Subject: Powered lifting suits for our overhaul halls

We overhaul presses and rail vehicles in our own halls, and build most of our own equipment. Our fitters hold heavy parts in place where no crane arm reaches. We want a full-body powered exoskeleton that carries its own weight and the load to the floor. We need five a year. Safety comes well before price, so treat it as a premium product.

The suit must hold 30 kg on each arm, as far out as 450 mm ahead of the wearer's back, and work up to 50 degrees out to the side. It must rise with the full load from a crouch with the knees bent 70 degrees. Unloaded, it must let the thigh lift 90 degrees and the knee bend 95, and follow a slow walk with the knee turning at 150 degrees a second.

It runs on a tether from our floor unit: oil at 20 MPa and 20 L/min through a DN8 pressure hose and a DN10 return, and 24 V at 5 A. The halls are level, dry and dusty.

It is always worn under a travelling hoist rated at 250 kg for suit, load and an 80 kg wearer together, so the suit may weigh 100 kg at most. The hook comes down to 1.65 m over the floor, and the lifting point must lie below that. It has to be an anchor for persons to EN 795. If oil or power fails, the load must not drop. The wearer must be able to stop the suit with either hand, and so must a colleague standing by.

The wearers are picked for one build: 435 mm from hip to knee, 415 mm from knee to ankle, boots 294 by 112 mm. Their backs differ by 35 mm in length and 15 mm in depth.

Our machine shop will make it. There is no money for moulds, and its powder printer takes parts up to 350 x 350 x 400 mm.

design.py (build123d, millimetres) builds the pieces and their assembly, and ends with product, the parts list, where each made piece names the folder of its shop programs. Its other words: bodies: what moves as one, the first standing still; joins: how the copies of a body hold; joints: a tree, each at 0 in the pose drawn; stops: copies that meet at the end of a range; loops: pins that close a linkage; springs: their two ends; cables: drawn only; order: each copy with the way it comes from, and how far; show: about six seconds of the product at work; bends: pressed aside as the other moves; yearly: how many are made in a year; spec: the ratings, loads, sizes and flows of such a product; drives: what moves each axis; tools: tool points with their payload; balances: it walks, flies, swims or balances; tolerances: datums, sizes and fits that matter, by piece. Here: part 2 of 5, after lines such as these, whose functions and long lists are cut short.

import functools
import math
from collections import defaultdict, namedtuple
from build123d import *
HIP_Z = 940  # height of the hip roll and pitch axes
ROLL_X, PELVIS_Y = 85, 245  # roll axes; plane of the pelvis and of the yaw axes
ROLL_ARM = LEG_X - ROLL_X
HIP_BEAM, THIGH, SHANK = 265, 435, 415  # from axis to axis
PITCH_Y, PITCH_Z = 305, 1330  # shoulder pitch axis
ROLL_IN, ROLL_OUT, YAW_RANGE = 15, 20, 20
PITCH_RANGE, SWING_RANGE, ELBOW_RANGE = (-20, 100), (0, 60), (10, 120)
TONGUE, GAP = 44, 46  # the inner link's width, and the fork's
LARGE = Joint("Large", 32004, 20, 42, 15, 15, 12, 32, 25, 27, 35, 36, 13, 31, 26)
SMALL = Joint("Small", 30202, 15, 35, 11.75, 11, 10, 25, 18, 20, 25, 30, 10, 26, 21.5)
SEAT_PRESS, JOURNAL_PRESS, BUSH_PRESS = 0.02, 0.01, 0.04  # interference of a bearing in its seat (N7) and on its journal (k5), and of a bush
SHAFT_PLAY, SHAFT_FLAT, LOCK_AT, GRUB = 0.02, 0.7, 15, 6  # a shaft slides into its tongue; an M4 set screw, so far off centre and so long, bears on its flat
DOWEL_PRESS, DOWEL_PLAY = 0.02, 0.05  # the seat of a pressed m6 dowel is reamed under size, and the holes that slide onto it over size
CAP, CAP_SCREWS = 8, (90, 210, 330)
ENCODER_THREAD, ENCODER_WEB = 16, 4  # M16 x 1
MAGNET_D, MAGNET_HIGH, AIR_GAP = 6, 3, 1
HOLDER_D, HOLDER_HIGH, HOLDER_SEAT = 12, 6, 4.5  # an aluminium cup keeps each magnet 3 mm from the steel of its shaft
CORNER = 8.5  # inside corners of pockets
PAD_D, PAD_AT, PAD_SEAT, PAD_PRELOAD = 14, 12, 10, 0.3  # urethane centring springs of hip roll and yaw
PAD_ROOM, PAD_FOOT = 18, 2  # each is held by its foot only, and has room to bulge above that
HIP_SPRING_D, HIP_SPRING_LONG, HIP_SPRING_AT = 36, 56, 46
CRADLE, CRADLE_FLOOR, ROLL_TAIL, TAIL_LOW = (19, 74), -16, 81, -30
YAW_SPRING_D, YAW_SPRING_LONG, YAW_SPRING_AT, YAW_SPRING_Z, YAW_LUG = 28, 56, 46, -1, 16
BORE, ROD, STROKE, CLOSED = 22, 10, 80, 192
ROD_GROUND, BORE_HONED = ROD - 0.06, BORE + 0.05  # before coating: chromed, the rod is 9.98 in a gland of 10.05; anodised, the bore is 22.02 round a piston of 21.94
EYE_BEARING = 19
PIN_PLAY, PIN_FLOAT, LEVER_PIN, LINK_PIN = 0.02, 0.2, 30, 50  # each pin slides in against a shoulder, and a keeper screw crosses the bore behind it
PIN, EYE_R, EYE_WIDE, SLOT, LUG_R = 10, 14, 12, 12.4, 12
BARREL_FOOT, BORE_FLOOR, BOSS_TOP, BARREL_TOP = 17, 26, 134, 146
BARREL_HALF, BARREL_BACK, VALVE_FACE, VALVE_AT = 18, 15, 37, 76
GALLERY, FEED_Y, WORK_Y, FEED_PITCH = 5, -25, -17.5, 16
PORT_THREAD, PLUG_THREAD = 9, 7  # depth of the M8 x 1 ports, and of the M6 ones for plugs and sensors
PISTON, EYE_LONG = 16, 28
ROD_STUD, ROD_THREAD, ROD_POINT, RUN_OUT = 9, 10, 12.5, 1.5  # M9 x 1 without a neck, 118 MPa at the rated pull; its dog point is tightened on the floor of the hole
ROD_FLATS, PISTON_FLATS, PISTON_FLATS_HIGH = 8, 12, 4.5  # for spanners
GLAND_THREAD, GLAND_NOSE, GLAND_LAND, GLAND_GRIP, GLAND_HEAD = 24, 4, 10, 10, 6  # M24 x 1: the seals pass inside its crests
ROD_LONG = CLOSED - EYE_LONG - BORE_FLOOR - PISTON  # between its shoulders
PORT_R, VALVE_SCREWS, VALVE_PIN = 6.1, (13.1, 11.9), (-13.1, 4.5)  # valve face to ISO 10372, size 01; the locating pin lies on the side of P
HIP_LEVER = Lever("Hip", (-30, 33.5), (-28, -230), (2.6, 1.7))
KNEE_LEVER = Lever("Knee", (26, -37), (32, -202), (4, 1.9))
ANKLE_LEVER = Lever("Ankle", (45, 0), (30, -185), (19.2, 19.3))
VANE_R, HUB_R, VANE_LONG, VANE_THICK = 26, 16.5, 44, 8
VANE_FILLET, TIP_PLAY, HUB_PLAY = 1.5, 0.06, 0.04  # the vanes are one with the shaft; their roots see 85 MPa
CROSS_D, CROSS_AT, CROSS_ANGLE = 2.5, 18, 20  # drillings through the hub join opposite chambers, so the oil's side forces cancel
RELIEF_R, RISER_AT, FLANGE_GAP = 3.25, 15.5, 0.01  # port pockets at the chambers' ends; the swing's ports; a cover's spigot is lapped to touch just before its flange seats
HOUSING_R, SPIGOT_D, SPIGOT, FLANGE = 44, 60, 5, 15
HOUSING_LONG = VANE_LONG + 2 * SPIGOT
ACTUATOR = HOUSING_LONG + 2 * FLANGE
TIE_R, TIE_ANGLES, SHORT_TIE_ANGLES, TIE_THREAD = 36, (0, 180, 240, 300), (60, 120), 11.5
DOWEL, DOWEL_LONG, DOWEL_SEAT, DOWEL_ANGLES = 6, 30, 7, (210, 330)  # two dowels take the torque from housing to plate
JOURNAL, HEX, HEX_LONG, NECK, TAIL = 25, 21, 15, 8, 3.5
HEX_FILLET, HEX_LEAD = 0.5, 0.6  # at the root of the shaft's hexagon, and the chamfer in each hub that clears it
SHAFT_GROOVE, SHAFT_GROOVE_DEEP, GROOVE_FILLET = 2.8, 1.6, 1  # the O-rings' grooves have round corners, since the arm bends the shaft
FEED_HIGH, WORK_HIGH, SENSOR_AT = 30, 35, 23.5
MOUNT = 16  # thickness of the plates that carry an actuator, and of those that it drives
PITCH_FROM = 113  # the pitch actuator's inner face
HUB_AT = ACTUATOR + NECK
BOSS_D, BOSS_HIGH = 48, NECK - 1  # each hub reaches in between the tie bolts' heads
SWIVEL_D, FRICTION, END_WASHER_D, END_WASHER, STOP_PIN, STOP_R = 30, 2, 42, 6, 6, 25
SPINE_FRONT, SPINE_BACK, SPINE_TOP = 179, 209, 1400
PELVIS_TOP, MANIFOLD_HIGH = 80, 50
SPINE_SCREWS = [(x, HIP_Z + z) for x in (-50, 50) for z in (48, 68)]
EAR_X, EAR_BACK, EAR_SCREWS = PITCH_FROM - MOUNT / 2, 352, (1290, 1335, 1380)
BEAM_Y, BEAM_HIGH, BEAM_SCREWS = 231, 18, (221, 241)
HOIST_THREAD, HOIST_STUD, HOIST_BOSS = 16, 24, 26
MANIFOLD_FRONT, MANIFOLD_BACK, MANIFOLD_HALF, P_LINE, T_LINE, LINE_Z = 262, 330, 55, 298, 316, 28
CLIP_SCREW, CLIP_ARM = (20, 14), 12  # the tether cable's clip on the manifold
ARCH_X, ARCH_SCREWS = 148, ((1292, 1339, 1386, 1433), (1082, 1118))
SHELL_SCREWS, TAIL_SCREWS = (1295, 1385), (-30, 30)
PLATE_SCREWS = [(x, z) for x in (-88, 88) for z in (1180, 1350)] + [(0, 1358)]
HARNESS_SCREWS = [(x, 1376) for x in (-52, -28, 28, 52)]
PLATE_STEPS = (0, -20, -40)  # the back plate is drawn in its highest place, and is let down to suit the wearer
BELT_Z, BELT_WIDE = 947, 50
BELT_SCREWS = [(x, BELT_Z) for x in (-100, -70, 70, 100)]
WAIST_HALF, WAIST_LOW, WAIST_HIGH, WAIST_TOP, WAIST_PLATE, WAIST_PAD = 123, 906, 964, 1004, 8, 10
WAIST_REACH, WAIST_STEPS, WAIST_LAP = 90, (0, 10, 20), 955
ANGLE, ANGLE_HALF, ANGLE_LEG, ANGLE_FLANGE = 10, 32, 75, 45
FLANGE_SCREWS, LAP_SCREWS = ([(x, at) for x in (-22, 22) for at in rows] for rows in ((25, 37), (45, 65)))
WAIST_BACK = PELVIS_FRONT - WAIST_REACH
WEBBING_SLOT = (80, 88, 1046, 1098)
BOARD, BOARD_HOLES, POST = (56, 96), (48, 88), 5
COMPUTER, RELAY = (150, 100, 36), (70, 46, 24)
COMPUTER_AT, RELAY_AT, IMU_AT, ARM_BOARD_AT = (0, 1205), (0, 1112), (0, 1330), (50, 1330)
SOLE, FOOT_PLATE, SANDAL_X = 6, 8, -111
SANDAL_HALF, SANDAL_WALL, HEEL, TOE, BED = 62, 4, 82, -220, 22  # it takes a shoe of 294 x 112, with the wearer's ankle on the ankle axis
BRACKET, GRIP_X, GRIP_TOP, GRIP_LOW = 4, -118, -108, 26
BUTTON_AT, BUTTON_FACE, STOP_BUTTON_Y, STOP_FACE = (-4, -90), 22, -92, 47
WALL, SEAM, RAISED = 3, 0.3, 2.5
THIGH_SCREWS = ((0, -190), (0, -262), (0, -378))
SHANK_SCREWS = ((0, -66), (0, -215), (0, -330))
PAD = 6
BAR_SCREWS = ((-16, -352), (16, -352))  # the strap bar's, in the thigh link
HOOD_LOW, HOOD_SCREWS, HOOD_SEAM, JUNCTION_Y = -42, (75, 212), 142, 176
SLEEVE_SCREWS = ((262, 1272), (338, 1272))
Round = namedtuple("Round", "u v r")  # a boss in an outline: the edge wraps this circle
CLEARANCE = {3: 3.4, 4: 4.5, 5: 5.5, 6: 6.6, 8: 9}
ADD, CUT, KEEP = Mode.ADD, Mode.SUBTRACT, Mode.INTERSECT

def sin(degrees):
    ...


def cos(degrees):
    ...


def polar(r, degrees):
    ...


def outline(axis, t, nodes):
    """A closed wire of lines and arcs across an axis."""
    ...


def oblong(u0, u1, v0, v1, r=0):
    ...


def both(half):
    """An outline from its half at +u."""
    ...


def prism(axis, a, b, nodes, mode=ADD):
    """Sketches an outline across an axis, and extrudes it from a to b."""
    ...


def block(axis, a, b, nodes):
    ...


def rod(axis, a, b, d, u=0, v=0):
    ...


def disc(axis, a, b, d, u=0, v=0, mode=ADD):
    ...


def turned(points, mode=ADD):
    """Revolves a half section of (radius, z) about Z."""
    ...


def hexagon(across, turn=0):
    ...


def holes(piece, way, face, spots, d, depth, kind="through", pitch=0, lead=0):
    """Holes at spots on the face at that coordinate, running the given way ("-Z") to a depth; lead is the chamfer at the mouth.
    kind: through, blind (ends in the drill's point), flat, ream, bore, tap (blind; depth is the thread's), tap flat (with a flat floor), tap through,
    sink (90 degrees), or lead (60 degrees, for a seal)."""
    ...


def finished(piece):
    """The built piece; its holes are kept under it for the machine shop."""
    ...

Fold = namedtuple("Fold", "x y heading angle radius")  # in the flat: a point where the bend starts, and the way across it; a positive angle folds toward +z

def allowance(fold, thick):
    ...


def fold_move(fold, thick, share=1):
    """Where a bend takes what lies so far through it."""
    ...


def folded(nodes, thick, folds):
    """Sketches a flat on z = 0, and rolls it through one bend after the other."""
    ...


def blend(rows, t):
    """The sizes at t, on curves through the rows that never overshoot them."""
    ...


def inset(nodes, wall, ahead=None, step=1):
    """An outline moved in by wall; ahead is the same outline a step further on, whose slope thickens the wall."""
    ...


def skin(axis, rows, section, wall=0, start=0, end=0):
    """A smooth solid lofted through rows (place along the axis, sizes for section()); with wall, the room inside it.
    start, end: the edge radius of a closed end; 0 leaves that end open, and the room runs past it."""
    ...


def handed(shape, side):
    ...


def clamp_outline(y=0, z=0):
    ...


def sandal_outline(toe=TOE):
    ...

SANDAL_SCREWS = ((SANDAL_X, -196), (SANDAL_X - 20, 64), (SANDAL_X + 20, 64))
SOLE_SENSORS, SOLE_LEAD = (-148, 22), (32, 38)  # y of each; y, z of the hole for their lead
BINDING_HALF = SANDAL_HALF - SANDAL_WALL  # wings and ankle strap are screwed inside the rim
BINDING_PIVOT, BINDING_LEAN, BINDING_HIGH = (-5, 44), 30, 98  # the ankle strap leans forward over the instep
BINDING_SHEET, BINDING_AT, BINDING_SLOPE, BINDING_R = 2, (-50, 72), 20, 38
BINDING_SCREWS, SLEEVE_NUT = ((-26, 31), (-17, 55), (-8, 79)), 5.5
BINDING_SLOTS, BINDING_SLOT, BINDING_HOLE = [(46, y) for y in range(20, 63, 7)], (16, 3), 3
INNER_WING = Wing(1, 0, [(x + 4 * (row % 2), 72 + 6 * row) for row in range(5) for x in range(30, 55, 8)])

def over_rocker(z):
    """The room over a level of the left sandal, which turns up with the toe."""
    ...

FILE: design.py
def make_sandal(side):
    """The footbed, with a rim and a heel cup."""
    plate = SOLE + FOOT_PLATE
    screws = [BINDING_PIVOT, *(tuple((wing_place(INNER_WING, 1) * Pos(*at)).position)[1:] for at in BINDING_SCREWS)]
    with BuildPart() as sandal:
        prism("Z", plate, 110, sandal_outline())
        add(over_rocker(plate), mode=KEEP)
        add(block("Z", 0, 111, inset(sandal_outline(), SANDAL_WALL)) & over_rocker(BED), mode=CUT)
        prism("X", -200, 0, [(-240, 54), (-130, 45, 200), (14, 45, 20), (56, 100, 20), (100, 106), (100, 120), (-240, 120)], CUT)
        for k in (-1, 1):  # the hubs of the ankle strap
            face = SANDAL_X + k * SANDAL_HALF
            disc("X", face, face - k * SANDAL_WALL, 38, *BINDING_PIVOT)
            add(rod("X", face, face - k, 20, *BINDING_PIVOT).cut(rod("X", face + k, face - 2 * k, 14, *BINDING_PIVOT)), mode=CUT)
        add([rod("X", -200, 0, CLEARANCE[4] if at == BINDING_PIVOT else SLEEVE_NUT + 0.3, *at) for at in screws], mode=CUT)
        for at in SANDAL_SCREWS:
            add([on_foot(1, *at, plate) * rod("Z", low, 12, d) for low, d in ((-1, CLEARANCE[4]), (WALL, 8.5))], mode=CUT)
        disc("X", SANDAL_X + 40, 0, 9, *SOLE_LEAD, CUT)
    return handed(sandal.part, side)


def wing_place(wing, side):
    """Where a wing's flat lies on its foot."""
    return Location(Plane((side * (SANDAL_X - wing.hand * BINDING_HALF), *BINDING_AT), x_dir=(0, *polar(1, 90 + BINDING_SLOPE)), z_dir=(side * wing.hand, 0, 0)))


def wing_fold(wing):
    return Fold(wing.lift, 0, 0, 90, BINDING_R)


def wing_outline(wing, side):
    """The wings part over the instep."""
    top = [(wing.lift + x, y, r) for x, y, r in ((66, 0, 4), (80, 38, 8), (96, 43, 3), (96, 106, 6), (66, 108, 20))]
    return [(x, side * wing.hand * y, r) for x, y, r in [(-8, 91, 4), (-35, 23, 4), (-8, 0, 20), *top]]


def wing_openings(wing, side):
    """x, y, length and width of each slot and hole."""
    rows = ((BINDING_SCREWS, (SLEEVE_NUT, SLEEVE_NUT)), (BINDING_SLOTS, BINDING_SLOT), (wing.holes, (BINDING_HOLE, BINDING_HOLE)))
    return [(x, side * wing.hand * y, *size) for spots, size in rows for x, y in spots]


def opening(x, y, long, wide):
    """A slot along x, or a round hole."""
    reach = (long - wide) / 2
    return Face(outline("Z", 0, [Round(x - reach, y, wide / 2), Round(x + reach, y, wide / 2)]) if reach else Pos(x, y) * Wire.make_circle(wide / 2))


def make_wing(wing, side):
    fold, t = wing_fold(wing), BINDING_SHEET
    with BuildPart() as binding:
        folded(wing_outline(wing, side), t, [fold])
        add([fold_move(fold, t, max(0, x - fold.x) / allowance(fold, t)) * Pos(0, 0, -t) * Solid.extrude(opening(x, *rest), (0, 0, 3 * t)) for x, *rest in wing_openings(wing, side)], mode=CUT)
    return binding.part


GRIP_WIRE = (-91, 3)  # y, z of the buttons' wire way, which passes behind the enabling button
GRIP_SEAM, GRIP_FOOT_SCREWS = -50, [(-8, 0), (8, 0)]


def make_grip(side):
    """A joystick grip, with its origin on its axis at the forearm's level; the head leans in, and its button faces -z."""
    rows = [(GRIP_LOW, -16, 16, 16), (-10, -15, 15, 17), (-42, -15, 15, 16), (-62, -22, 16, 17), (-84, -44, 17, 19), (GRIP_TOP, -40, 14, 17)]
    section = lambda inner, outer, half: oblong(inner, outer, -half, half, 13.5)
    with BuildPart() as grip:
        add(skin("Y", rows, section))
        add(rod("Y", GRIP_SEAM - 0.5, GRIP_SEAM + 0.5, 60).cut(block("Y", GRIP_SEAM - 1, GRIP_SEAM + 1, inset(section(*blend(rows, GRIP_SEAM)), 1))), mode=CUT)
        disc("Z", -BUTTON_FACE, 0, 26, *BUTTON_AT)
        disc("X", -STOP_FACE, -20, 25, STOP_BUTTON_Y, 0)
        disc("Z", -BUTTON_FACE, 4, 16.2, *BUTTON_AT, CUT)
        disc("X", -STOP_FACE, -22, 16.2, STOP_BUTTON_Y, 0, CUT)
        disc("X", -30, 30, 8, *GRIP_WIRE, CUT)
        disc("Y", GRIP_TOP - 1, GRIP_TOP + 10, 7, mode=CUT)  # heat-set inserts
        add([rod("Y", GRIP_LOW + 1, GRIP_LOW - 10, 5, *at) for at in GRIP_FOOT_SCREWS], mode=CUT)
    return handed(grip.part, side)


# Foam pads on the wearer's side of each shell: outlines in y, z
THIGH_FRONT_PAD = [(-66, -78, 4), (-28, -78, 20), (18, -62, 8), (24, -180, 10), (-30, -222, 60), (-88, -312, 3), (-97, -306, 3), (-82, -170, 200)]
THIGH_REAR_PAD = [(27, -70, 3), (54, -98, 10), (150, -252, 8), (58, -356, 8), (2, -304, 6), (-36, -340, 6), (-70, -400, 3), (-96, -380, 6), (-96, -330, 8), (-20, -236, 60), (32, -196, 10)]
SHANK_FRONT_PAD = [(-58, -18, 3), (-44, -18, 3), (-30, -44, 10), (6, -50, 6), (12, -150, 20), (-36, -210, 60), (-56, -284, 4), (-72, -276, 4), (-102, -165, 100)]
SHANK_REAR_PAD = [(14, -56, 3), (44, -84, 20), (86, -160, 20), (90, -270, 20), (118, -336, 10), (88, -364, 14), (18, -330, 10), (-36, -336, 6), (-48, -296, 10), (-28, -216, 60), (20, -156, 20)]


def make_pad(nodes, *anchors):
    with BuildPart() as pad:
        prism("X", -PAD / 2, PAD / 2, nodes)
        for at in anchors:
            prism("X", -PAD, PAD, inset(clamp_outline(*at), -0.5), CUT)
    return pad.part


# ================================================================ fork joints: two tapered roller bearings in the fork, the shaft locked in the tongue

def fork_holes(piece, joint, axis, u, v, bridged=False):
    """Both bearing seats in line, and the threads for the caps; bridged: metal lies behind one of these."""
    half = GAP / 2 + joint.cheek
    spots = [(u + joint.screws * cos(a), v + joint.screws * sin(a)) for a in CAP_SCREWS]
    holes(piece, "-" + axis, half, [(u, v)], joint.outer - SEAT_PRESS, 2 * half, "bore")
    for way, face in (("-" + axis, half), ("+" + axis, -half)):
        holes(piece, way, face, [(u, v)], joint.outer + 1, 0.5, "sink")
        holes(piece, way, face, spots, 4, joint.cheek + 1.5 * bridged, "tap" if bridged else "tap through")


def pin_hole(piece, axis, half, at, d):
    holes(piece, "-" + axis, half, [at], d, 2 * half, "ream", lead=0.5)


def shaft_lock(piece, joint, way, at, face):
    """The spot-faced thread of a shaft's set screw; face: how far the outside lies from the shaft's axis."""
    out, floor = -int(way[0] + "1"), joint.seat / 2 + GRUB
    holes(piece, way, out * face, [at], 7, face - floor, "flat")
    holes(piece, way, out * floor, [at], 4, GRUB + 0.5, "tap through")


def keeper_at(long):
    """How far a keeper screw stands from the middle of its pin."""
    return long / 2 + PIN_FLOAT + 2


def pin_seat(piece, axis, half, at, d, long):
    """Reamed to a shoulder, with a hole behind it to drive the pin out."""
    holes(piece, "-" + axis, half, [at], d, half + long / 2 + PIN_FLOAT, "ream", lead=0.5)
    holes(piece, "+" + axis, -half, [at], 5, half - long / 2)


def cylinder_pin(piece, half, pin, way):
    """The seat of a cylinder's pin, on a lever in a tongue or across a whole link, and the thread of its keeper screw."""
    long, wall = LEVER_PIN if half == TONGUE / 2 else LINK_PIN, EYE_R + 0.5
    across, along = pin[::-1] if way[1] == "Y" else pin
    pin_seat(piece, "X", half, pin, PIN, long)
    holes(piece, way, along - wall * int(way[0] + "1"), [(keeper_at(long), across)], 4, wall - PIN / 2 + 0.5, "tap through")


def side_threads(piece, half, spots, d, depth, kind):
    holes(piece, "-X", half, spots, d, depth, kind)
    holes(piece, "+X", -half, spots, d, depth, kind)


def side_pockets(half, depth, pockets):
    for nodes in pockets:
        prism("X", half - depth, half, nodes, CUT)
        prism("X", depth - half, -half, nodes, CUT)


def shaft_end(joint):
    return GAP / 2 + joint.cheek + CAP - ENCODER_WEB - AIR_GAP - HOLDER_HIGH + HOLDER_SEAT


def shaft_section(joint):
    end, r, seat = shaft_end(joint), (joint.bore + JOURNAL_PRESS) / 2, (joint.seat - SHAFT_PLAY) / 2
    return [(0, -end), (r - 0.5, -end), (r, 0.5 - end), (r, -GAP / 2), (seat - 0.4, -GAP / 2), (seat, 0.4 - GAP / 2), (seat, TONGUE / 2), (joint.collar / 2, TONGUE / 2),
            (joint.collar / 2, GAP / 2), (r, GAP / 2), (r, end - 0.5), (r - 0.5, end), (0, end)]


def make_joint_shaft(joint):
    with BuildPart() as shaft:
        turned(shaft_section(joint))
        prism("X", joint.seat / 2 - SHAFT_FLAT, joint.seat, oblong(-10, 10, -LOCK_AT - 3, LOCK_AT + 3), CUT)
        holes(shaft, "-Z", shaft_end(joint), [(0, 0)], HOLDER_D, HOLDER_SEAT, "flat")
    return finished(shaft)


def holder_section():
    r = HOLDER_D / 2 - 0.025
    return [(0, 0), (r - 0.4, 0), (r, 0.4), (r, HOLDER_HIGH - 0.3), (r - 0.3, HOLDER_HIGH), (0, HOLDER_HIGH)]


def make_magnet_holder():
    with BuildPart() as holder:
        turned(holder_section())
        holes(holder, "-Z", HOLDER_HIGH, [(0, 0)], MAGNET_D + 0.1, MAGNET_HIGH, "flat")
    return finished(holder)


def cap_section(joint):
    """Its recess centres on the bearing's cup and draws it up; the recess is faced at assembly to leave no play."""
    cup, proud, rim = joint.outer / 2 + 0.03, joint.wide - joint.cheek, joint.boss - 0.5
    return [(0, CAP - ENCODER_WEB), (joint.relief / 2, CAP - ENCODER_WEB), (joint.relief / 2, proud), (cup, proud), (cup, 0.3), (cup + 0.3, 0), (rim, 0), (rim, CAP - 0.5), (rim - 0.5, CAP), (0, CAP)]


def make_cap(joint, encoder=False):
    with BuildPart() as cap:
        turned(cap_section(joint))
        holes(cap, "-Z", CAP, [polar(joint.screws, a) for a in CAP_SCREWS], CLEARANCE[4], CAP)
        if encoder:
            holes(cap, "-Z", CAP, [(0, 0)], ENCODER_THREAD, ENCODER_WEB, "tap through", pitch=1)
    return finished(cap)


# ================================================================ cylinder: origin on its base pin, the rod along +z, the valve on -y

def valve_screws():
    return [(i * VALVE_SCREWS[0], k * VALVE_SCREWS[1]) for i in (-1, 1) for k in (-1, 1)]


def eye_seat(piece):
    holes(piece, "-X", EYE_WIDE / 2, [(0, 0)], EYE_BEARING - BUSH_PRESS, EYE_WIDE, "bore", lead=0.5)


SENSOR_PORTS = (BORE_FLOOR + 3, BARREL_TOP - GLAND_GRIP - GLAND_LAND - 3)


def make_barrel():
    """Barrel and valve manifold in one. Pressure (at -x) and return run right through, to feed the next cylinder."""
    feeds, reach = [(k * FEED_PITCH / 2, FEED_Y) for k in (-1, 1)], (BOSS_TOP - BARREL_FOOT) / 2
    with BuildPart() as barrel:
        prism("Z", BARREL_FOOT, BOSS_TOP, oblong(-BARREL_HALF, BARREL_HALF, -VALVE_FACE, BARREL_BACK))
        prism("Z", BOSS_TOP, BARREL_TOP, oblong(-BARREL_HALF, BARREL_HALF, 1 - BARREL_BACK, BARREL_BACK))
        prism("X", -EYE_WIDE / 2, EYE_WIDE / 2, [Round(0, 0, EYE_R), (EYE_R, BARREL_FOOT), (-EYE_R, BARREL_FOOT)])
        eye_seat(barrel)
        holes(barrel, "-Z", BARREL_TOP, [(0, 0)], BORE, BARREL_TOP - BORE_FLOOR, "ream")
        disc("Z", BORE_FLOOR + 1, BARREL_TOP, BORE_HONED, mode=CUT)
        holes(barrel, "-Z", BARREL_TOP, [(0, 0)], GLAND_THREAD, GLAND_GRIP + 0.5, "tap", pitch=1)
        holes(barrel, "-Z", BARREL_TOP - GLAND_GRIP - 2.5, [(0, 0)], BORE + 0.9, 1, "lead")
        for way, face, port in (("-Z", BOSS_TOP, VALVE_AT + PORT_R), ("+Z", BARREL_FOOT, VALVE_AT - PORT_R)):
            holes(barrel, way, face, feeds, GALLERY, reach, "blind")
            holes(barrel, way, face, feeds, 8, PORT_THREAD, "tap", pitch=1)
            holes(barrel, way, face, [(0, WORK_Y)], GALLERY, abs(face - port) + 1.5, "blind")
            holes(barrel, way, face, [(0, WORK_Y)], 6, PLUG_THREAD, "tap")
        holes(barrel, "+Y", -VALVE_FACE, [(k * PORT_R, VALVE_AT) for k in (-1, 1)], 3, VALVE_FACE + FEED_Y, "blind")  # P and T
        holes(barrel, "+Y", -VALVE_FACE, [(0, VALVE_AT + k * PORT_R) for k in (-1, 1)], 3, VALVE_FACE + WORK_Y, "blind")  # A and B
        holes(barrel, "+Y", -VALVE_FACE, [(0, z) for z in SENSOR_PORTS], 3, VALVE_FACE - BORE / 2 + 0.5, "blind")  # into each end of the bore
        holes(barrel, "+Y", -VALVE_FACE, [(0, z) for z in SENSOR_PORTS], 6, PLUG_THREAD, "tap")
        holes(barrel, "+Y", -VALVE_FACE, [(u, VALVE_AT + v) for u, v in valve_screws()], 4, 7.5, "tap")
        holes(barrel, "+Y", -VALVE_FACE, [(VALVE_PIN[0], VALVE_AT + VALVE_PIN[1])], 2.5, 2.5, "blind")
    return finished(barrel)


def groove(r, depth, at, wide=2.8):
    """The seat of a seal, in a section that runs toward +z; a negative depth is inside a bore."""
    return [(r, at - wide / 2), (r - depth, at - wide / 2), (r - depth, at + wide / 2), (r, at + wide / 2)]


PISTON_SEAL, GLAND_SEAL, ROD_SEAL, WIPER = 10.5, -16, -6, 3
SLIPPER_DEEP, SLIPPER_SEAT, SLIPPER, SLIPPER_SQUEEZE = 2.45, 2.2, 1.6, 0.35  # sliding seals, in grooves to ISO 7425


def piston_section(lever):
    """One nose meets the barrel's floor, the other the gland."""
    r, low, top = BORE / 2 - 0.03, -lever.noses[0], PISTON + lever.noses[1]
    return [(0, low), (6.5, low), (7, low + 0.5), (7, 5), (r - 0.4, 5), (r, 5.4), *groove(r, r - BORE / 2 + SLIPPER_DEEP, PISTON_SEAL, SLIPPER_SEAT), (r, PISTON - 0.4), (r - 0.4, PISTON),
            (7, PISTON), (7, top - 0.3), (6.7, top), (0, top)]


def spanner_flats(across, low, high):
    for k in (-1, 1):
        prism("X", k * across / 2, k * across, oblong(-across, across, low, high), CUT)


def rod_socket(piece, way, face):
    holes(piece, way, face, [(0, 0)], ROD_STUD, ROD_POINT - 2, "tap flat", pitch=1)


def make_piston(lever):
    with BuildPart() as piston:
        turned(piston_section(lever))
        spanner_flats(PISTON_FLATS, -lever.noses[0], PISTON_FLATS_HIGH - lever.noses[0])
        holes(piston, "-Z", PISTON + lever.noses[1], [(0, 0)], ROD + 0.2, lever.noses[1], "flat")
        rod_socket(piston, "-Z", PISTON)
    return finished(piston)


def rod_section():
    stud = [(0, ROD_POINT), (3.6, ROD_POINT), (3.8, ROD_POINT - 0.2), (3.8, ROD_THREAD), (ROD_STUD / 2, ROD_THREAD - 0.7), (ROD_STUD / 2, -RUN_OUT), (ROD_GROUND / 2, -RUN_OUT - 1.5)]
    return [(r, -z) for r, z in stud] + [(r, ROD_LONG + z) for r, z in stud[::-1]]


def make_rod():
    with BuildPart() as bar:
        turned(rod_section())
        spanner_flats(ROD_FLATS, ROD_LONG - 11, ROD_LONG - 4)
    return finished(bar)


def gland_section():
    """Its origin lies on the barrel's mouth; its nose ends the stroke."""
    r, bore, land = BORE / 2 - 0.03, ROD / 2 + 0.025, -GLAND_GRIP - GLAND_LAND
    nose, thread = land - GLAND_NOSE, GLAND_THREAD / 2
    return [(bore, nose), (7, nose), (7.5, nose + 0.5), (7.5, land), (r - 0.4, land), (r, land + 0.8), *groove(r, 1.62, GLAND_SEAL), (r, 1.2 - GLAND_GRIP), (thread, 2.2 - GLAND_GRIP),
            (thread, -2.5), (thread - 1.1, -2.5), (thread - 1.1, 0), (14, 0), (14, GLAND_HEAD - 0.5), (13.5, GLAND_HEAD), (bore, GLAND_HEAD),
            *(p for at in (WIPER, ROD_SEAL) for p in groove(bore, bore - ROD / 2 - SLIPPER_DEEP, at, SLIPPER_SEAT)[::-1])]


def make_gland():
    with BuildPart() as gland:
        turned(gland_section())
        holes(gland, "-Z", GLAND_HEAD, [(-10.5, 0), (10.5, 0)], 3, 3.5, "blind")  # for a pin spanner
    return finished(gland)


def make_rod_eye():
    with BuildPart() as eye:
        prism("X", -EYE_WIDE / 2, EYE_WIDE / 2, [Round(0, 0, EYE_R), (6.5, -19, 6.5), (6.5, -EYE_LONG), (-6.5, -EYE_LONG), (-6.5, -19, 6.5)])
        eye_seat(eye)
        rod_socket(eye, "+Z", -EYE_LONG)
    return finished(eye)


# ================================================================ vane actuator: origin on its rear face, the shaft along +z, the valve on +y

def tie_bolts(angles=TIE_ANGLES, u=0, v=0):
    return [(u + du, v + dv) for du, dv in (polar(TIE_R, a) for a in angles)]


def dowels(u=0, v=0):
    return tie_bolts(DOWEL_ANGLES, u, v)


def make_vane_housing(span):
    """A vane sweeps each side, between the stops above and below, which end the joint's range. The top is the valve's manifold."""
    rear, front, middle, half = FLANGE + FLANGE_GAP, FLANGE + HOUSING_LONG - FLANGE_GAP, ACTUATOR / 2, (span[1] - span[0]) / 2
    low, high = middle - VANE_LONG / 2, middle + VANE_LONG / 2
    feeds, pair = [(FEED_HIGH, middle + k * FEED_PITCH / 2) for k in (-1, 1)], lambda x: [(-x, middle), (x, middle)]
    with BuildPart() as housing:
        prism("Z", rear, front, [Round(0, 0, HOUSING_R), (HOUSING_R, HOUSING_R, 3), (-HOUSING_R, HOUSING_R, 3)])
        disc("Z", rear, low, SPIGOT_D, mode=CUT)
        disc("Z", front, high, SPIGOT_D, mode=CUT)
        extrude(vane_chamber(half), amount=ACTUATOR, dir=(0, 0, 1), mode=CUT)
        holes(housing, "-Z", front, tie_bolts(), CLEARANCE[6], front - rear)
        holes(housing, "+Z", rear, dowels(), DOWEL + DOWEL_PLAY, DOWEL_LONG - DOWEL_SEAT - FLANGE + 1.5, "ream")
        for way, face in (("-Z", front), ("+Z", rear)):
            holes(housing, way, face, [(0, 0)], SPIGOT_D + 1, 1, "lead")
            holes(housing, way, face, tie_bolts(SHORT_TIE_ANGLES), 6, TIE_THREAD, "tap")
        for way, k in (("-X", 1), ("+X", -1)):
            holes(housing, way, k * HOUSING_R, feeds, GALLERY, HOUSING_R, "blind")
            holes(housing, way, k * HOUSING_R, feeds, 8, PORT_THREAD, "tap", pitch=1)
            holes(housing, way, k * HOUSING_R, [(WORK_HIGH, middle)], GALLERY, HOUSING_R - PORT_R + 1.5, "blind")
            holes(housing, way, k * HOUSING_R, [(WORK_HIGH, middle)], 6, PLUG_THREAD, "tap")
        holes(housing, "-Y", HOUSING_R, [(0, middle + k * PORT_R) for k in (-1, 1)], 3, HOUSING_R - FEED_HIGH, "blind")  # P at the rear, and T
        if span == PITCH_RANGE:  # A and B run straight down into the port pockets
            holes(housing, "-Y", HOUSING_R, pair(PORT_R), 3, HOUSING_R - HUB_R, "blind")
        else:  # beside the swing's wider stop, they go by plugged risers
            holes(housing, "-Y", HOUSING_R, pair(PORT_R), 3, HOUSING_R - WORK_HIGH, "blind")
            holes(housing, "-Y", HOUSING_R, pair(RISER_AT), 3, HOUSING_R - HUB_R + 4, "blind")
            holes(housing, "-Y", HOUSING_R, pair(RISER_AT), 6, PLUG_THREAD, "tap")
        holes(housing, "-Y", HOUSING_R, pair(SENSOR_AT), 6, PLUG_THREAD, "tap")
        holes(housing, "-Y", HOUSING_R, [(v, middle + u) for u, v in valve_screws()], 4, 7.5, "tap")
        holes(housing, "-Y", HOUSING_R, [(VALVE_PIN[1], middle + VALVE_PIN[0])], 2.5, 2.5, "blind")
        prism("Z", low, high, seal_slots(), CUT)
    return finished(housing)


def seal_slots():
    """The grooves in both stops."""
    return oblong(-SEAL / 2, SEAL / 2, -HUB_R - SEAL_SEAT, HUB_R + SEAL_SEAT)


def vane_chamber(half):
    """The section of hub and chambers, for vanes that turn by half to each side. Each stop has a flank that the vane meets, a port pocket outside it, and a nose that clears the vane's root."""
    bore, flank, nose = HUB_R + HUB_PLAY, VANE_THICK / 2, VANE_FILLET + 0.2
    beside = lambda r, off=0: complex(math.sqrt(r * r - (flank + off) ** 2), flank + off)
    pocket, root = beside(VANE_R - RELIEF_R), beside(bore + nose, nose)
    inward = -root / abs(root)
    corner = [p * complex(*polar(1, half)) for p in (pocket / abs(pocket) * VANE_R, pocket + 1j * RELIEF_R, pocket - RELIEF_R,
                                                     root - 1j * nose, root + nose * (inward - 1j) / abs(inward - 1j), root + nose * inward)]
    quarter = lambda i, k: [(i * p.real, k * p.imag) for p in corner]
    edges = []
    for i in (-1, 1):
        edges.append(Edge.make_three_point_arc(quarter(i, -1)[0], (i * VANE_R, 0), quarter(i, 1)[0]))
        edges.append(Edge.make_three_point_arc(quarter(-1, i)[-1], (0, i * bore), quarter(1, i)[-1]))
        for k in (-1, 1):
            edges += [Edge.make_three_point_arc(*quarter(i, k)[:3]), Edge.make_line(*quarter(i, k)[2:4]), Edge.make_three_point_arc(*quarter(i, k)[3:])]
    return Face(Wire.combine(edges)[0])


# The sliding seals are machined PTFE caps that fill the width of their grooves; nitrile under each is squeezed by a fifth, and presses it out
SEAL, SEAL_CAP, SEAL_PLAY, CORD, HUB_CORD, SQUEEZED = 3, 1.5, 0.04, 2, 1.5, 0.8
SEAL_SEAT = SEAL_CAP + SQUEEZED * CORD  # depth of the grooves round the vanes and along the stops
HUB_SEAL, HUB_SEAL_SEAT = 2, SEAL_CAP + SQUEEZED * HUB_CORD  # width and depth of the closed groove in each cover, over the rim of the hub
HUB_END = FLANGE + SPIGOT + HUB_PLAY
SHAFT_SEAL, COVER_SEAL = 16.3, FLANGE + SPIGOT / 2


def vane_cover_section():
    r, bore, seat = SPIGOT_D / 2 - 0.025, JOURNAL / 2 + 0.04, (47 - SEAT_PRESS) / 2
    return [(24, 0), (HOUSING_R - 0.5, 0), (HOUSING_R, 0.5), (HOUSING_R, FLANGE), (r, FLANGE), *groove(r, 1.62, COVER_SEAL), (r, FLANGE + SPIGOT - 0.4), (r - 0.3, FLANGE + SPIGOT),
            (bore + 0.45, FLANGE + SPIGOT), (bore, FLANGE + SPIGOT - 0.9), (bore, 13), (bore + 0.4, 12.6), (19, 12.6), (19, 12), (seat, 12), (seat, 0.5)]


def make_vane_cover():
    with BuildPart() as cover:
        turned(vane_cover_section())
        turned(oblong(HUB_R - HUB_SEAL, HUB_R, FLANGE + SPIGOT - HUB_SEAL_SEAT, FLANGE + SPIGOT), CUT)
        holes(cover, "-Z", FLANGE, tie_bolts(TIE_ANGLES + SHORT_TIE_ANGLES), CLEARANCE[6], FLANGE)
        holes(cover, "-Z", FLANGE, dowels(), DOWEL + DOWEL_PLAY, FLANGE, "ream")
    return finished(cover)


def hub_seal_section():
    return [p[:2] for p in oblong(HUB_R - HUB_SEAL + SEAL_PLAY / 2, HUB_R - SEAL_PLAY / 2, 0, SEAL_CAP)]


def make_hub_seal():
    with BuildPart() as seal:
        turned(hub_seal_section())
    return seal.part


def vane_shaft_section():
    r, rim, tip = (JOURNAL + JOURNAL_PRESS) / 2, VANE_R - TIP_PLAY, HUB_AT + HEX_LONG
    return [(0, -TAIL), (r - 0.8, -TAIL), (r, 0.8 - TAIL), *groove(r, SHAFT_GROOVE_DEEP, SHAFT_SEAL, SHAFT_GROOVE), (r, HUB_END), (rim, HUB_END), (rim, ACTUATOR - HUB_END), (r, ACTUATOR - HUB_END),
            *groove(r, SHAFT_GROOVE_DEEP, ACTUATOR - SHAFT_SEAL, SHAFT_GROOVE), (r, tip - 0.8), (r - 0.8, tip), (0, tip)]


def cross_drillings():
    """The middle and the direction of each."""
    return [(Vector(0, 0, ACTUATOR / 2 + k * CROSS_AT), Vector(*polar(1, k * CROSS_ANGLE))) for k in (-1, 1)]

def make_vane_shaft():
    """Hub and both vanes in one; a seal's groove runs round the tip and the ends of each vane. The end that carries the arm is nitrided."""
    tip, floor = HUB_AT + HEX_LONG, FLANGE + SPIGOT + SEAL_SEAT
    with BuildPart() as shaft:
        turned(vane_shaft_section())
        fillet(shaft.edges().filter_by(GeomType.CIRCLE).group_by(SortBy.RADIUS)[0], GROOVE_FILLET)
        with BuildSketch() as rotor:
            Circle(HUB_R)
            Rectangle(2 * VANE_R, VANE_THICK)
            fillet([v for v in rotor.vertices() if abs(v.X) < HUB_R], VANE_FILLET)
        extrude(amount=tip, both=True, mode=KEEP)
        with BuildPart(mode=CUT) as flats:
            disc("Z", HUB_AT - BOSS_HIGH, tip, 30)
            prism("Z", HUB_AT - BOSS_HIGH, tip, hexagon(HEX - 0.04), CUT)
            fillet(flats.edges().group_by(Axis.Z)[0].filter_by(GeomType.LINE), HEX_FILLET)
        for k in (-1, 1):
            prism("X", k * (VANE_R - SEAL_SEAT), k * VANE_R, oblong(-SEAL / 2, SEAL / 2, 0, ACTUATOR), CUT)
            for low, high in ((0, floor), (ACTUATOR - floor, ACTUATOR)):
                prism("X", k * HUB_R, k * VANE_R, oblong(-SEAL / 2, SEAL / 2, low, high, 1.3), CUT)
        holes(shaft, "-Z", tip, [(0, 0)], 8, 16, "tap")
        holes(shaft, "+Z", -TAIL, [(0, 0)], HOLDER_D, HOLDER_SEAT, "flat")
        add([Solid.make_cylinder(CROSS_D / 2, 2 * HUB_R + 2, Plane(centre - way * (HUB_R + 1), z_dir=way)) for centre, way in cross_drillings()], mode=CUT)
    return finished(shaft)


def vane_edge(within, r=0):
    """x, z of the chamber's wall round a vane, or so far within it."""
    return oblong(0, VANE_R - SEAL_PLAY - within, within - VANE_LONG / 2, VANE_LONG / 2 - within, r)


def make_vane_seal():
    with BuildPart() as seal:
        prism("Y", (SEAL_PLAY - SEAL) / 2, (SEAL - SEAL_PLAY) / 2, vane_edge(0))
        prism("Y", -SEAL, SEAL, vane_edge(SEAL_CAP, SQUEEZED * CORD), CUT)
        split(bisect_by=Plane.YZ.offset(HUB_R))
    return seal.part


def make_vane_cord():
    """As it lies under the vane's seal."""
    with BuildPart() as cord:
        path = outline("Y", 0, vane_edge((SEAL_CAP + SEAL_SEAT) / 2, 0.55 * CORD))
        sweep(Face(Wire.make_circle(CORD / 2, Plane(path.position_at(0), z_dir=path.tangent_at(0)))), path)
        split(bisect_by=Plane.YZ.offset(HUB_R))
    return cord.part


def make_stop_seal():
    with BuildPart() as seal:
        prism("Z", 0, SEAL_CAP, oblong((SEAL_PLAY - SEAL) / 2, (SEAL - SEAL_PLAY) / 2, -VANE_LONG / 2, VANE_LONG / 2))
    return seal.part


def end_washer_section():
    return [(0, 0), (END_WASHER_D / 2, 0), (END_WASHER_D / 2, END_WASHER - 1), (END_WASHER_D / 2 - 1, END_WASHER), (0, END_WASHER)]


def make_end_washer():
    """Draws a hub onto its shaft, or a swivel onto its friction washer."""
    with BuildPart() as washer:
        turned(end_washer_section())
        holes(washer, "-Z", END_WASHER, [(0, 0)], 8.4, END_WASHER)
        holes(washer, "-Z", END_WASHER, [(0, 0)], 17.92, 0, "sink")
    return finished(washer)


def actuator_seat(piece, axis, a, b, u, v):
    """Threads for an actuator's tie bolts and for its encoder, holes for its short screws, and seats for its dowels."""
    holes(piece, "+" + axis, a, dowels(u, v), DOWEL - DOWEL_PRESS, DOWEL_SEAT, "ream")
    holes(piece, "+" + axis, a, tie_bolts(TIE_ANGLES, u, v), 6, b - a, "tap through")
    holes(piece, "+" + axis, a, tie_bolts(SHORT_TIE_ANGLES, u, v), CLEARANCE[6], b - a)
    holes(piece, "+" + axis, a + (MOUNT - ENCODER_WEB) / 2, [(u, v)], ENCODER_THREAD, ENCODER_WEB, "tap through", pitch=1)


def actuator_recess(axis, a, b, u, v):
    deep = (MOUNT - ENCODER_WEB) / 2
    disc(axis, a, a + deep, 36, u, v, CUT)
    disc(axis, b, b - deep, 36, u, v, CUT)


# ================================================================ torso

def board_holes(u, v):
    return [(u + i * BOARD_HOLES[0] / 2, v + k * BOARD_HOLES[1] / 2) for i in (-1, 1) for k in (-1, 1)]


def unit_screws(size, at=(0, 0)):
    """A bought box is held by a flange at each end."""
    return [(at[0] + k * (size[0] / 2 - 6), at[1]) for k in (-1, 1)]


IMU = (40, 26, 14)


def make_spine():
    thick, wing, horn = SPINE_BACK - SPINE_FRONT, ARCH_X + 9, ARCH_SCREWS[0][-1] + 9
    bolts = SPINE_SCREWS + [(k * EAR_X, z) for k in (-1, 1) for z in EAR_SCREWS]
    with BuildPart() as spine:
        prism("Y", SPINE_FRONT, SPINE_BACK, both([(70, HIP_Z + 34, 8), (84, 1050, 20), (wing, 1074, 8), (wing, 1126, 8), (100, 1150, 20), (100, 1250, 20),
                                                  (wing, 1283, 8), (wing, horn, 8), (ARCH_X - 9, horn, 8), (ARCH_X - 15, SPINE_TOP, 10)]))
        for k in (-1, 1):
            for low, high in ((1036, 1140), (1150, 1262), (1272, 1388)):
                prism("Y", SPINE_FRONT, SPINE_BACK - 7, oblong(k * 7, k * (66 if low < 1100 else 78), low, high, 12), CUT)
        prism("Y", SPINE_FRONT, SPINE_FRONT + 4, oblong(-WEBBING_SLOT[1] - 6, WEBBING_SLOT[1] + 6, 1020, WEBBING_SLOT[3] + 6, CORNER), CUT)  # webbing passes behind the plate's slots
        holes(spine, "+Y", SPINE_FRONT, bolts, CLEARANCE[8], thick)
        holes(spine, "+Y", SPINE_FRONT, bolts, 14, 9, "flat")
        holes(spine, "+Y", SPINE_FRONT, [(k * ARCH_X, z) for k in (-1, 1) for pair in ARCH_SCREWS for z in pair], 4, 9, "tap")
        holes(spine, "+Y", SPINE_FRONT, [(x, z + shift) for x, z in PLATE_SCREWS for shift in PLATE_STEPS], 6, 15, "tap")
        holes(spine, "-Y", SPINE_BACK, unit_screws(COMPUTER, COMPUTER_AT) + unit_screws(RELAY, RELAY_AT) + unit_screws(IMU, IMU_AT), 4, 7, "tap through")
        holes(spine, "-Y", SPINE_BACK, [at for k in (-1, 1) for at in board_holes(k * ARM_BOARD_AT[0], ARM_BOARD_AT[1])], 3, 7, "tap through")
    return finished(spine)


def stop_gap(edge, angle):
    """How far a fork's floor lies from its axis, if the roll arm's flank is to meet the floor's edge at that angle."""
    return (TONGUE / 2 + edge * sin(angle)) / cos(angle)


ROLL_FLOOR, YAW_FLOOR = stop_gap(LARGE.boss, ROLL_OUT), stop_gap(LARGE.boss, YAW_RANGE)
TAIL_TIP = (ROLL_FLOOR - ROLL_TAIL * sin(ROLL_IN)) / cos(ROLL_IN)
HIP_SPRING_TOP = CRADLE_FLOOR - PAD_PRELOAD + HIP_SPRING_LONG
MANIFOLD_SCREWS = [(k * 46, MANIFOLD_FRONT + 9) for k in (-1, 1)]


def pad_seats(piece, way, floor, spots):
    """The stepped pockets of centring springs in a fork's floor."""
    holes(piece, way, floor, spots, PAD_ROOM, PAD_SEAT - PAD_FOOT, "flat")
    holes(piece, way, floor, spots, PAD_D, PAD_SEAT, "flat")


def make_pelvis():
    """Its origin lies between the roll axes."""
    half, edge = GAP / 2 + LARGE.cheek, ROLL_X + LARGE.boss
    with BuildPart() as pelvis:
        prism("Y", -half, half, both([Round(ROLL_X, 0, LARGE.boss), (edge, 50, 6), (72, PELVIS_TOP, 10)]))
        prism("Z", -40, ROLL_FLOOR, oblong(-130, 130, -GAP / 2, GAP / 2), CUT)
        prism("Z", PELVIS_TOP, HIP_SPRING_TOP + 14, oblong(-36, 36, -28, 28, CORNER), CUT)
        for k in (-1, 1):
            disc("Z", ROLL_FLOOR, HIP_SPRING_TOP, HIP_SPRING_D + 0.2, k * (ROLL_X - HIP_SPRING_AT), 0, CUT)
        for k in (-1, 1):
            fork_holes(pelvis, LARGE, "Y", k * ROLL_X, 0)
        pad_seats(pelvis, "+Z", ROLL_FLOOR, [(k * ROLL_X + i * PAD_AT, 0) for k in (-1, 1) for i in (-1, 1)])
        holes(pelvis, "+Y", -half, [(x, z - HIP_Z) for x, z in SPINE_SCREWS], 8, 16, "tap")
        holes(pelvis, "+Y", -half, [(x, WAIST_LAP - z - HIP_Z) for x, z in FLANGE_SCREWS], 6, LARGE.cheek, "tap through")
        holes(pelvis, "-Z", PELVIS_TOP, [(x, y - PELVIS_Y) for x, y in MANIFOLD_SCREWS], 8, 17, "tap")
    return finished(pelvis)


def make_shoulder_ear():
    """Carries a pitch actuator on either face."""
    half = MOUNT / 2
    with BuildPart() as ear:
        prism("X", -half, half, [(SPINE_BACK, 1262, 3), (EAR_BACK, 1262, 8), (EAR_BACK, SPINE_TOP, 3), (SPINE_BACK, SPINE_TOP, 3)])
        prism("X", -half, half, oblong(234, 256, 1290, 1366, CORNER), CUT)
        actuator_recess("X", -half, half, PITCH_Y, PITCH_Z)
        actuator_seat(ear, "X", -half, half, PITCH_Y, PITCH_Z)
        holes(ear, "-X", half, dowels(PITCH_Y, PITCH_Z), DOWEL - DOWEL_PRESS, DOWEL_SEAT, "ream")
        holes(ear, "+X", -half, SLEEVE_SCREWS, 4, MOUNT, "tap through")
        holes(ear, "+Y", SPINE_BACK, [(0, z) for z in EAR_SCREWS], 8, 16, "tap")
        holes(ear, "-Y", EAR_BACK, [(0, z) for z in SHELL_SCREWS], 4, 9, "tap")
        holes(ear, "-Z", SPINE_TOP, [(0, y) for y in BEAM_SCREWS], 6, 11, "tap")
    return finished(ear)


def make_shoulder_beam():
    """Ties the ears together, and takes the hoist: 280 MPa at the anchor's test load of 12 kN."""
    spots = [(k * EAR_X, y) for k in (-1, 1) for y in BEAM_SCREWS]
    with BuildPart() as beam:
        prism("Y", BEAM_Y - 18, BEAM_Y + 18, both([(PITCH_FROM, 0), (PITCH_FROM, BEAM_HIGH, 1), (42, BEAM_HIGH, 12), (24, HOIST_BOSS, 12)]))
        holes(beam, "-Z", BEAM_HIGH, spots, CLEARANCE[6], BEAM_HIGH)
        holes(beam, "-Z", BEAM_HIGH, spots, 11, 7, "flat")
        holes(beam, "-Z", HOIST_BOSS, [(0, BEAM_Y)], HOIST_THREAD, HOIST_BOSS, "tap through")
    return finished(beam)


INLET, OUTLET, DUMP_X, ARM_PORT_X = (14, P_LINE), (-14, T_LINE), -28, 42
VALVE_NOSE = 12  # a cartridge seals in this bore, beyond the pressure gallery


def make_manifold():
    """Oil comes up through the shut-off valve into the pressure gallery; the dump valve opens that to the return gallery."""
    lines = [(y, LINE_Z) for y in (P_LINE, T_LINE)]
    risers = [(k * ARM_PORT_X, y) for k in (-1, 1) for y in (P_LINE, T_LINE)]
    with BuildPart() as manifold:
        prism("Z", 0, MANIFOLD_HIGH, oblong(-MANIFOLD_HALF, MANIFOLD_HALF, MANIFOLD_FRONT, MANIFOLD_BACK, 3))
        holes(manifold, "-Z", MANIFOLD_HIGH, MANIFOLD_SCREWS, CLEARANCE[8], MANIFOLD_HIGH)
        for way, k in (("-X", 1), ("+X", -1)):  # to the legs
            holes(manifold, way, k * MANIFOLD_HALF, lines, 6, MANIFOLD_HALF, "blind")
            holes(manifold, way, k * MANIFOLD_HALF, lines, 8, PORT_THREAD, "tap", pitch=1)
        holes(manifold, "-Z", MANIFOLD_HIGH, risers + [(OUTLET[0], P_LINE)], GALLERY, MANIFOLD_HIGH - LINE_Z, "blind")  # to the arms and the sensor
        holes(manifold, "-Z", MANIFOLD_HIGH, risers, 8, PORT_THREAD, "tap", pitch=1)
        holes(manifold, "-Z", MANIFOLD_HIGH, [(OUTLET[0], P_LINE)], 6, PLUG_THREAD, "tap")
        holes(manifold, "+Z", 0, [INLET, OUTLET], 16, 12.5, "tap", pitch=1.5)  # tether ports, ISO 9974 M16 x 1.5
        holes(manifold, "+Z", 0, [OUTLET], 10, LINE_Z, "blind")
        holes(manifold, "-Z", MANIFOLD_HIGH, [INLET], 14, MANIFOLD_HIGH - LINE_Z + 3.5, "flat")
        holes(manifold, "-Z", MANIFOLD_HIGH, [INLET], VALVE_NOSE, MANIFOLD_HIGH - 14, "ream")
        holes(manifold, "-Z", MANIFOLD_HIGH, [INLET], 16, 14.5, "tap", pitch=1.5)
        holes(manifold, "+Y", MANIFOLD_FRONT, [(DUMP_X, LINE_Z)], 14, P_LINE - MANIFOLD_FRONT + 3.5, "flat")
        holes(manifold, "+Y", MANIFOLD_FRONT, [(DUMP_X, LINE_Z)], VALVE_NOSE, T_LINE - MANIFOLD_FRONT, "ream")
        holes(manifold, "+Y", MANIFOLD_FRONT, [(DUMP_X, LINE_Z)], 16, 14.5, "tap", pitch=1.5)
        holes(manifold, "-Y", MANIFOLD_BACK, [(x, 40) for x in TAIL_SCREWS] + [CLIP_SCREW], 4, 9, "tap")
    return finished(manifold)


def back_plate_outline():
    return both([(116, 1010, 20), (116, 1414, 60)])


def make_back_plate():
    with BuildPart() as plate:
        prism("Y", SPINE_FRONT - 3, SPINE_FRONT, back_plate_outline())
        for k in (-1, 1):
            prism("Y", 170, 180, oblong(k * WEBBING_SLOT[0], k * WEBBING_SLOT[1], *WEBBING_SLOT[2:], 4), CUT)  # for 50 mm webbing
        add([rod("Y", 170, 180, CLEARANCE[6], x, z) for x, z in PLATE_SCREWS + HARNESS_SCREWS], mode=CUT)
        disc("Y", 170, 180, 10, 0, 1385, CUT)
    return plate.part


def make_waist_angle(slide):
    """Its flange rises from the origin, and its leg runs along +y. The slide's leg has the rows of threads"""
    with BuildPart() as angle:
        prism("X", -ANGLE_HALF, ANGLE_HALF, [(0, 0), (ANGLE_LEG, 0), (ANGLE_LEG, ANGLE, 2), (ANGLE, ANGLE, CORNER), (ANGLE, ANGLE_FLANGE, 2), (0, ANGLE_FLANGE)])
        holes(angle, "+Y", 0, FLANGE_SCREWS, CLEARANCE[6], ANGLE)
        if slide:
            holes(angle, "+Z", 0, sorted({(x, WAIST_REACH + more - y) for x, y in LAP_SCREWS for more in WAIST_STEPS}), 6, ANGLE, "tap through")
        else:
            holes(angle, "+Z", 0, LAP_SCREWS, CLEARANCE[6], ANGLE)
    return finished(angle)


def make_waist_plate():
    """Backs the waist pad, and leads the belt's pull into the pelvis"""
    front = WAIST_BACK - WAIST_PLATE
    with BuildPart() as plate:
        prism("Y", front, WAIST_BACK, both([(WAIST_HALF, WAIST_LOW, 14), (WAIST_HALF, BELT_Z + BELT_WIDE / 2 + 6, 6), (ANGLE_HALF + 8, WAIST_TOP, 14)]))
        add([rod("Y", front, WAIST_BACK, CLEARANCE[6], *at) for at in BELT_SCREWS], mode=CUT)
        holes(plate, "-Y", WAIST_BACK, [(x, WAIST_LAP + z) for x, z in FLANGE_SCREWS], 6, WAIST_PLATE, "tap through")
    return finished(plate)


def make_limb_board():
    """Four valve drivers and the sensor inputs of one limb."""
    with BuildPart() as board:
        prism("Z", 0, 1.6, oblong(-BOARD[0] / 2, BOARD[0] / 2, -BOARD[1] / 2, BOARD[1] / 2))
        add([rod("Z", 0, 1.6, 3.2, u, v) for u, v in board_holes(0, 0)], mode=CUT)
    return board.part


# ================================================================ legs

ROLL_COVER_SCREW = (72, 0)


def make_roll_arm():
    """From the roll axis out to the yaw axis; it is solid, since the hip's moment twists it. Its tail cradles the hip spring; its flanks and the tail's tip end both ranges"""
    half = TONGUE / 2
    with BuildPart() as arm:
        prism("Y", -half, half, [(ROLL_ARM + 43, -half, 1), (ROLL_ARM + 43, half, 1), (-CRADLE[0], half, 1), (-CRADLE[0], CRADLE_FLOOR, CORNER), (-CRADLE[1], CRADLE_FLOOR, CORNER),
                                 (-CRADLE[1], TAIL_TIP, 2), (-ROLL_TAIL, TAIL_TIP), (-ROLL_TAIL, TAIL_LOW, 12), (12, TAIL_LOW, 10), (24, -half, 10)])
        pin_hole(arm, "Y", half, (0, 0), LARGE.seat)
        pin_hole(arm, "Z", half, (ROLL_ARM, 0), LARGE.seat)
        shaft_lock(arm, LARGE, "+Z", (0, LOCK_AT), -TAIL_LOW)
        for way in ("+Y", "-Y"):  # the one that faces the rear is used
            shaft_lock(arm, LARGE, way, (ROLL_ARM, LOCK_AT), half)
        holes(arm, "-Z", half, [ROLL_COVER_SCREW], 4, 9, "tap")
    return finished(arm)


JUNCTION_SCREWS, BEAM_DECK = [(0, JUNCTION_Y + k * 13) for k in (-1, 1)], 14
YAW_SEAT = HIP_BEAM - TONGUE / 2 + PAD_PRELOAD - YAW_SPRING_LONG  # the rear face of the yaw spring's lugs


def make_hip_beam():
    """Forked upright at the hip pitch axis and level at the yaw axis; the hip cylinder's rod is pinned in its nose."""
    half, boss, (pin_y, pin_z) = GAP / 2 + LARGE.cheek, LARGE.boss, HIP_LEVER.pin
    lug, tip = YAW_SEAT - YAW_LUG, YAW_SPRING_AT + YAW_SPRING_D / 2
    with BuildPart() as beam:
        prism("X", -half, half, [Round(0, 0, boss), (-boss, 18, 20), Round(pin_y, pin_z, LUG_R), (44, pin_z + LUG_R, 10), (64, BEAM_DECK, CORNER), (205, BEAM_DECK, CORNER),
                                 (205, half, 1), (HIP_BEAM + boss, half), (HIP_BEAM + boss, -half), (200, -half, 10), (186, -boss, 20)])
        prism("Z", -50, 50, [(-half, -50), (half, -50), (half, 50, 10), (26, 66, 20), (26, 198, 10), (boss, 208, 10), Round(0, HIP_BEAM, boss), (-boss, 208, 10), (-26, 198, 10), (-26, 66, 20), (-half, 50, 10)], KEEP)
        prism("Z", -40, 22.5, oblong(-GAP / 2, GAP / 2, -70, 46, CORNER), CUT)
        prism("Z", 20, 50, oblong(-SLOT / 2, SLOT / 2, -70, pin_y + EYE_R + 8, SLOT / 2), CUT)
        prism("X", -40, 40, oblong(HIP_BEAM - YAW_FLOOR, 320, -GAP / 2, GAP / 2), CUT)
        prism("Z", YAW_SPRING_Z - YAW_SPRING_D / 2, YAW_SPRING_Z + YAW_SPRING_D / 2, both([(26, lug - CORNER), (26, lug, CORNER), (tip, lug, 4), (tip, YAW_SEAT), (26, YAW_SEAT, 6.2), (26, YAW_SEAT + 6.2)]))  # the inner lug is used
        prism("Z", -40, 1, oblong(-20, 20, 62, lug - 2, CORNER), CUT)
        fork_holes(beam, LARGE, "X", 0, 0, bridged=True)
        fork_holes(beam, LARGE, "Z", 0, HIP_BEAM)
        cylinder_pin(beam, half, HIP_LEVER.pin, "-Z")
        pad_seats(beam, "-Y", HIP_BEAM - YAW_FLOOR, [(k * PAD_AT, 0) for k in (-1, 1)])
        holes(beam, "-Y", YAW_SEAT, [(k * YAW_SPRING_AT, YAW_SPRING_Z) for k in (-1, 1)], 8, YAW_LUG, "tap through")
        holes(beam, "-Z", BEAM_DECK, [JUNCTION_SCREWS[0], (0, HOOD_SCREWS[0])], 4, BEAM_DECK - 1, "tap through")
        holes(beam, "-Z", BEAM_DECK, JUNCTION_SCREWS[1:], 4, 10, "tap")
        holes(beam, "-Z", half, [(0, HOOD_SCREWS[1])], 4, 9, "tap")
    return finished(beam)


JUNCTION = (40, 38, 32)
JUNCTION_PORT, JUNCTION_LOW = 11, 13


def make_hip_junction():
    """Turns the leg's feed forward, under the hood"""
    wide, long, high = JUNCTION
    with BuildPart() as junction:
        prism("Z", 0, high, oblong(-wide / 2, wide / 2, -long / 2, long / 2, 2))
        holes(junction, "-Z", high, [(x, y - JUNCTION_Y) for x, y in JUNCTION_SCREWS], CLEARANCE[4], high)
        for way, face, v, depth in (("-Z", high, 0, high - JUNCTION_LOW + 2), ("+Y", -long / 2, JUNCTION_LOW, long / 2 + 2)):
            holes(junction, way, face, [(k * JUNCTION_PORT, v) for k in (-1, 1)], GALLERY, depth, "blind")
            holes(junction, way, face, [(k * JUNCTION_PORT, v) for k in (-1, 1)], 8, PORT_THREAD, "tap", pitch=1)
    return finished(junction)


THIGH_BOARD_Z = -128


def channel(a, b, low, high, half=GAP / 2, r=CORNER):
    """A pocket milled from the front or the rear of a link."""
    prism("Y", a, b, oblong(-half, half, low, high, r), CUT)


def make_thigh_link():
    """An H section: the hip cylinder lies in its front channel and the knee cylinder in its rear one."""
    half, (hip_y, hip_z), (knee_y, knee_z) = GAP / 2 + LARGE.cheek, HIP_LEVER.base, KNEE_LEVER.base
    with BuildPart() as link:
        prism("X", -half, half, [Round(0, 0, 21), (-12, -20, CORNER), (-12, -64, CORNER), (-31, -64, 3), (-31, hip_z + 36, 20), (hip_y - 14, hip_z + 16, 10), (hip_y - 14, hip_z - 16, 10),
                                 (-31, hip_z - 36, 20), Round(0, -THIGH, LARGE.boss), (31, knee_z - 40, 20), (knee_y + 14, knee_z - 16, 10), (knee_y + 14, knee_z + 16, 10),
                                 (31, knee_z + 40, 20), (31, -64, 5), (24, -40, 20)])
        side_pockets(half, half - TONGUE / 2, [oblong(-40, 40, -64, 30)])
        side_pockets(half, 9, [oblong(-19, 19, -164, -92, CORNER), oblong(-21, 21, -338, -276, CORNER)])
        channel(-50, -12, hip_z + 14, -40)
        channel(-50, -5, hip_z + 14, -68)
        channel(-50, -12, hip_z - 32, hip_z + 30, SLOT / 2, SLOT / 2)
        channel(-50, -5, -385, hip_z - 20)
        channel(-50, -8, -34, 40, SLOT / 2 + 1, SLOT / 2)  # the rod's way past the hip shaft
        channel(50, 5, knee_z + 18, -76)
        channel(50, 16, knee_z - 30, knee_z + 30, SLOT / 2, SLOT / 2)
        channel(50, 5, -480, knee_z - 14)
        channel(50, -24, -480, -THIGH + 42)
        channel(50, -50, -480, -THIGH - 6)
        pin_hole(link, "X", TONGUE / 2, (0, 0), LARGE.seat)
        shaft_lock(link, LARGE, "+Y", (LOCK_AT, 0), 21)
        cylinder_pin(link, half, HIP_LEVER.base, "+Y")
        cylinder_pin(link, half, KNEE_LEVER.base, "-Y")
        fork_holes(link, LARGE, "X", 0, -THIGH)
        side_threads(link, half, THIGH_SCREWS, 4, 9, "tap")
        side_threads(link, half, BAR_SCREWS, 6, LARGE.cheek, "tap through")
        side_threads(link, half, board_holes(0, THIGH_BOARD_Z), 3, 7, "tap")
    return finished(link)


def make_shank_link():
    """A channel for the ankle cylinder, with the knee's lever on its tongue."""
    half, (base_y, base_z) = GAP / 2 + SMALL.cheek, ANKLE_LEVER.base
    with BuildPart() as link:
        prism("X", -half, half, [Round(0, 0, 21), (-21, -45, 20), (-25, -70, 20), Round(0, -SHANK, SMALL.boss), (25, base_z - 42, 20), (base_y + 14, base_z - 16, 10), (base_y + 14, base_z + 16, 10),
                                 (25, base_z + 42, 20), (25, -53, CORNER), Round(*KNEE_LEVER.pin, LUG_R)])
        side_pockets(half, half - TONGUE / 2, [oblong(-40, 50, -52, 30)])
        side_pockets(half, 6, [oblong(-17, 17, -196, -82, CORNER), oblong(-17, 17, -314, -232, CORNER)])
        channel(50, 8, -60, 40, SLOT / 2, SLOT / 2)  # the knee rod's eye
        channel(50, -19, base_z + 18, -72)
        channel(50, 14, base_z - 30, base_z + 30, SLOT / 2, SLOT / 2)
        channel(50, -19, -460, base_z - 14)
        channel(50, -50, -460, -SHANK + 26)
        pin_hole(link, "X", TONGUE / 2, (0, 0), LARGE.seat)
        shaft_lock(link, LARGE, "-Y", (LOCK_AT, 0), 25)
        cylinder_pin(link, TONGUE / 2, KNEE_LEVER.pin, "-Y")
        cylinder_pin(link, half, ANKLE_LEVER.base, "-Y")
        fork_holes(link, SMALL, "X", 0, -SHANK)
        side_threads(link, half, SHANK_SCREWS[:1], 4, 9, "tap")
        side_threads(link, half, SHANK_SCREWS[1:], 4, SMALL.cheek, "tap through")
    return finished(link)
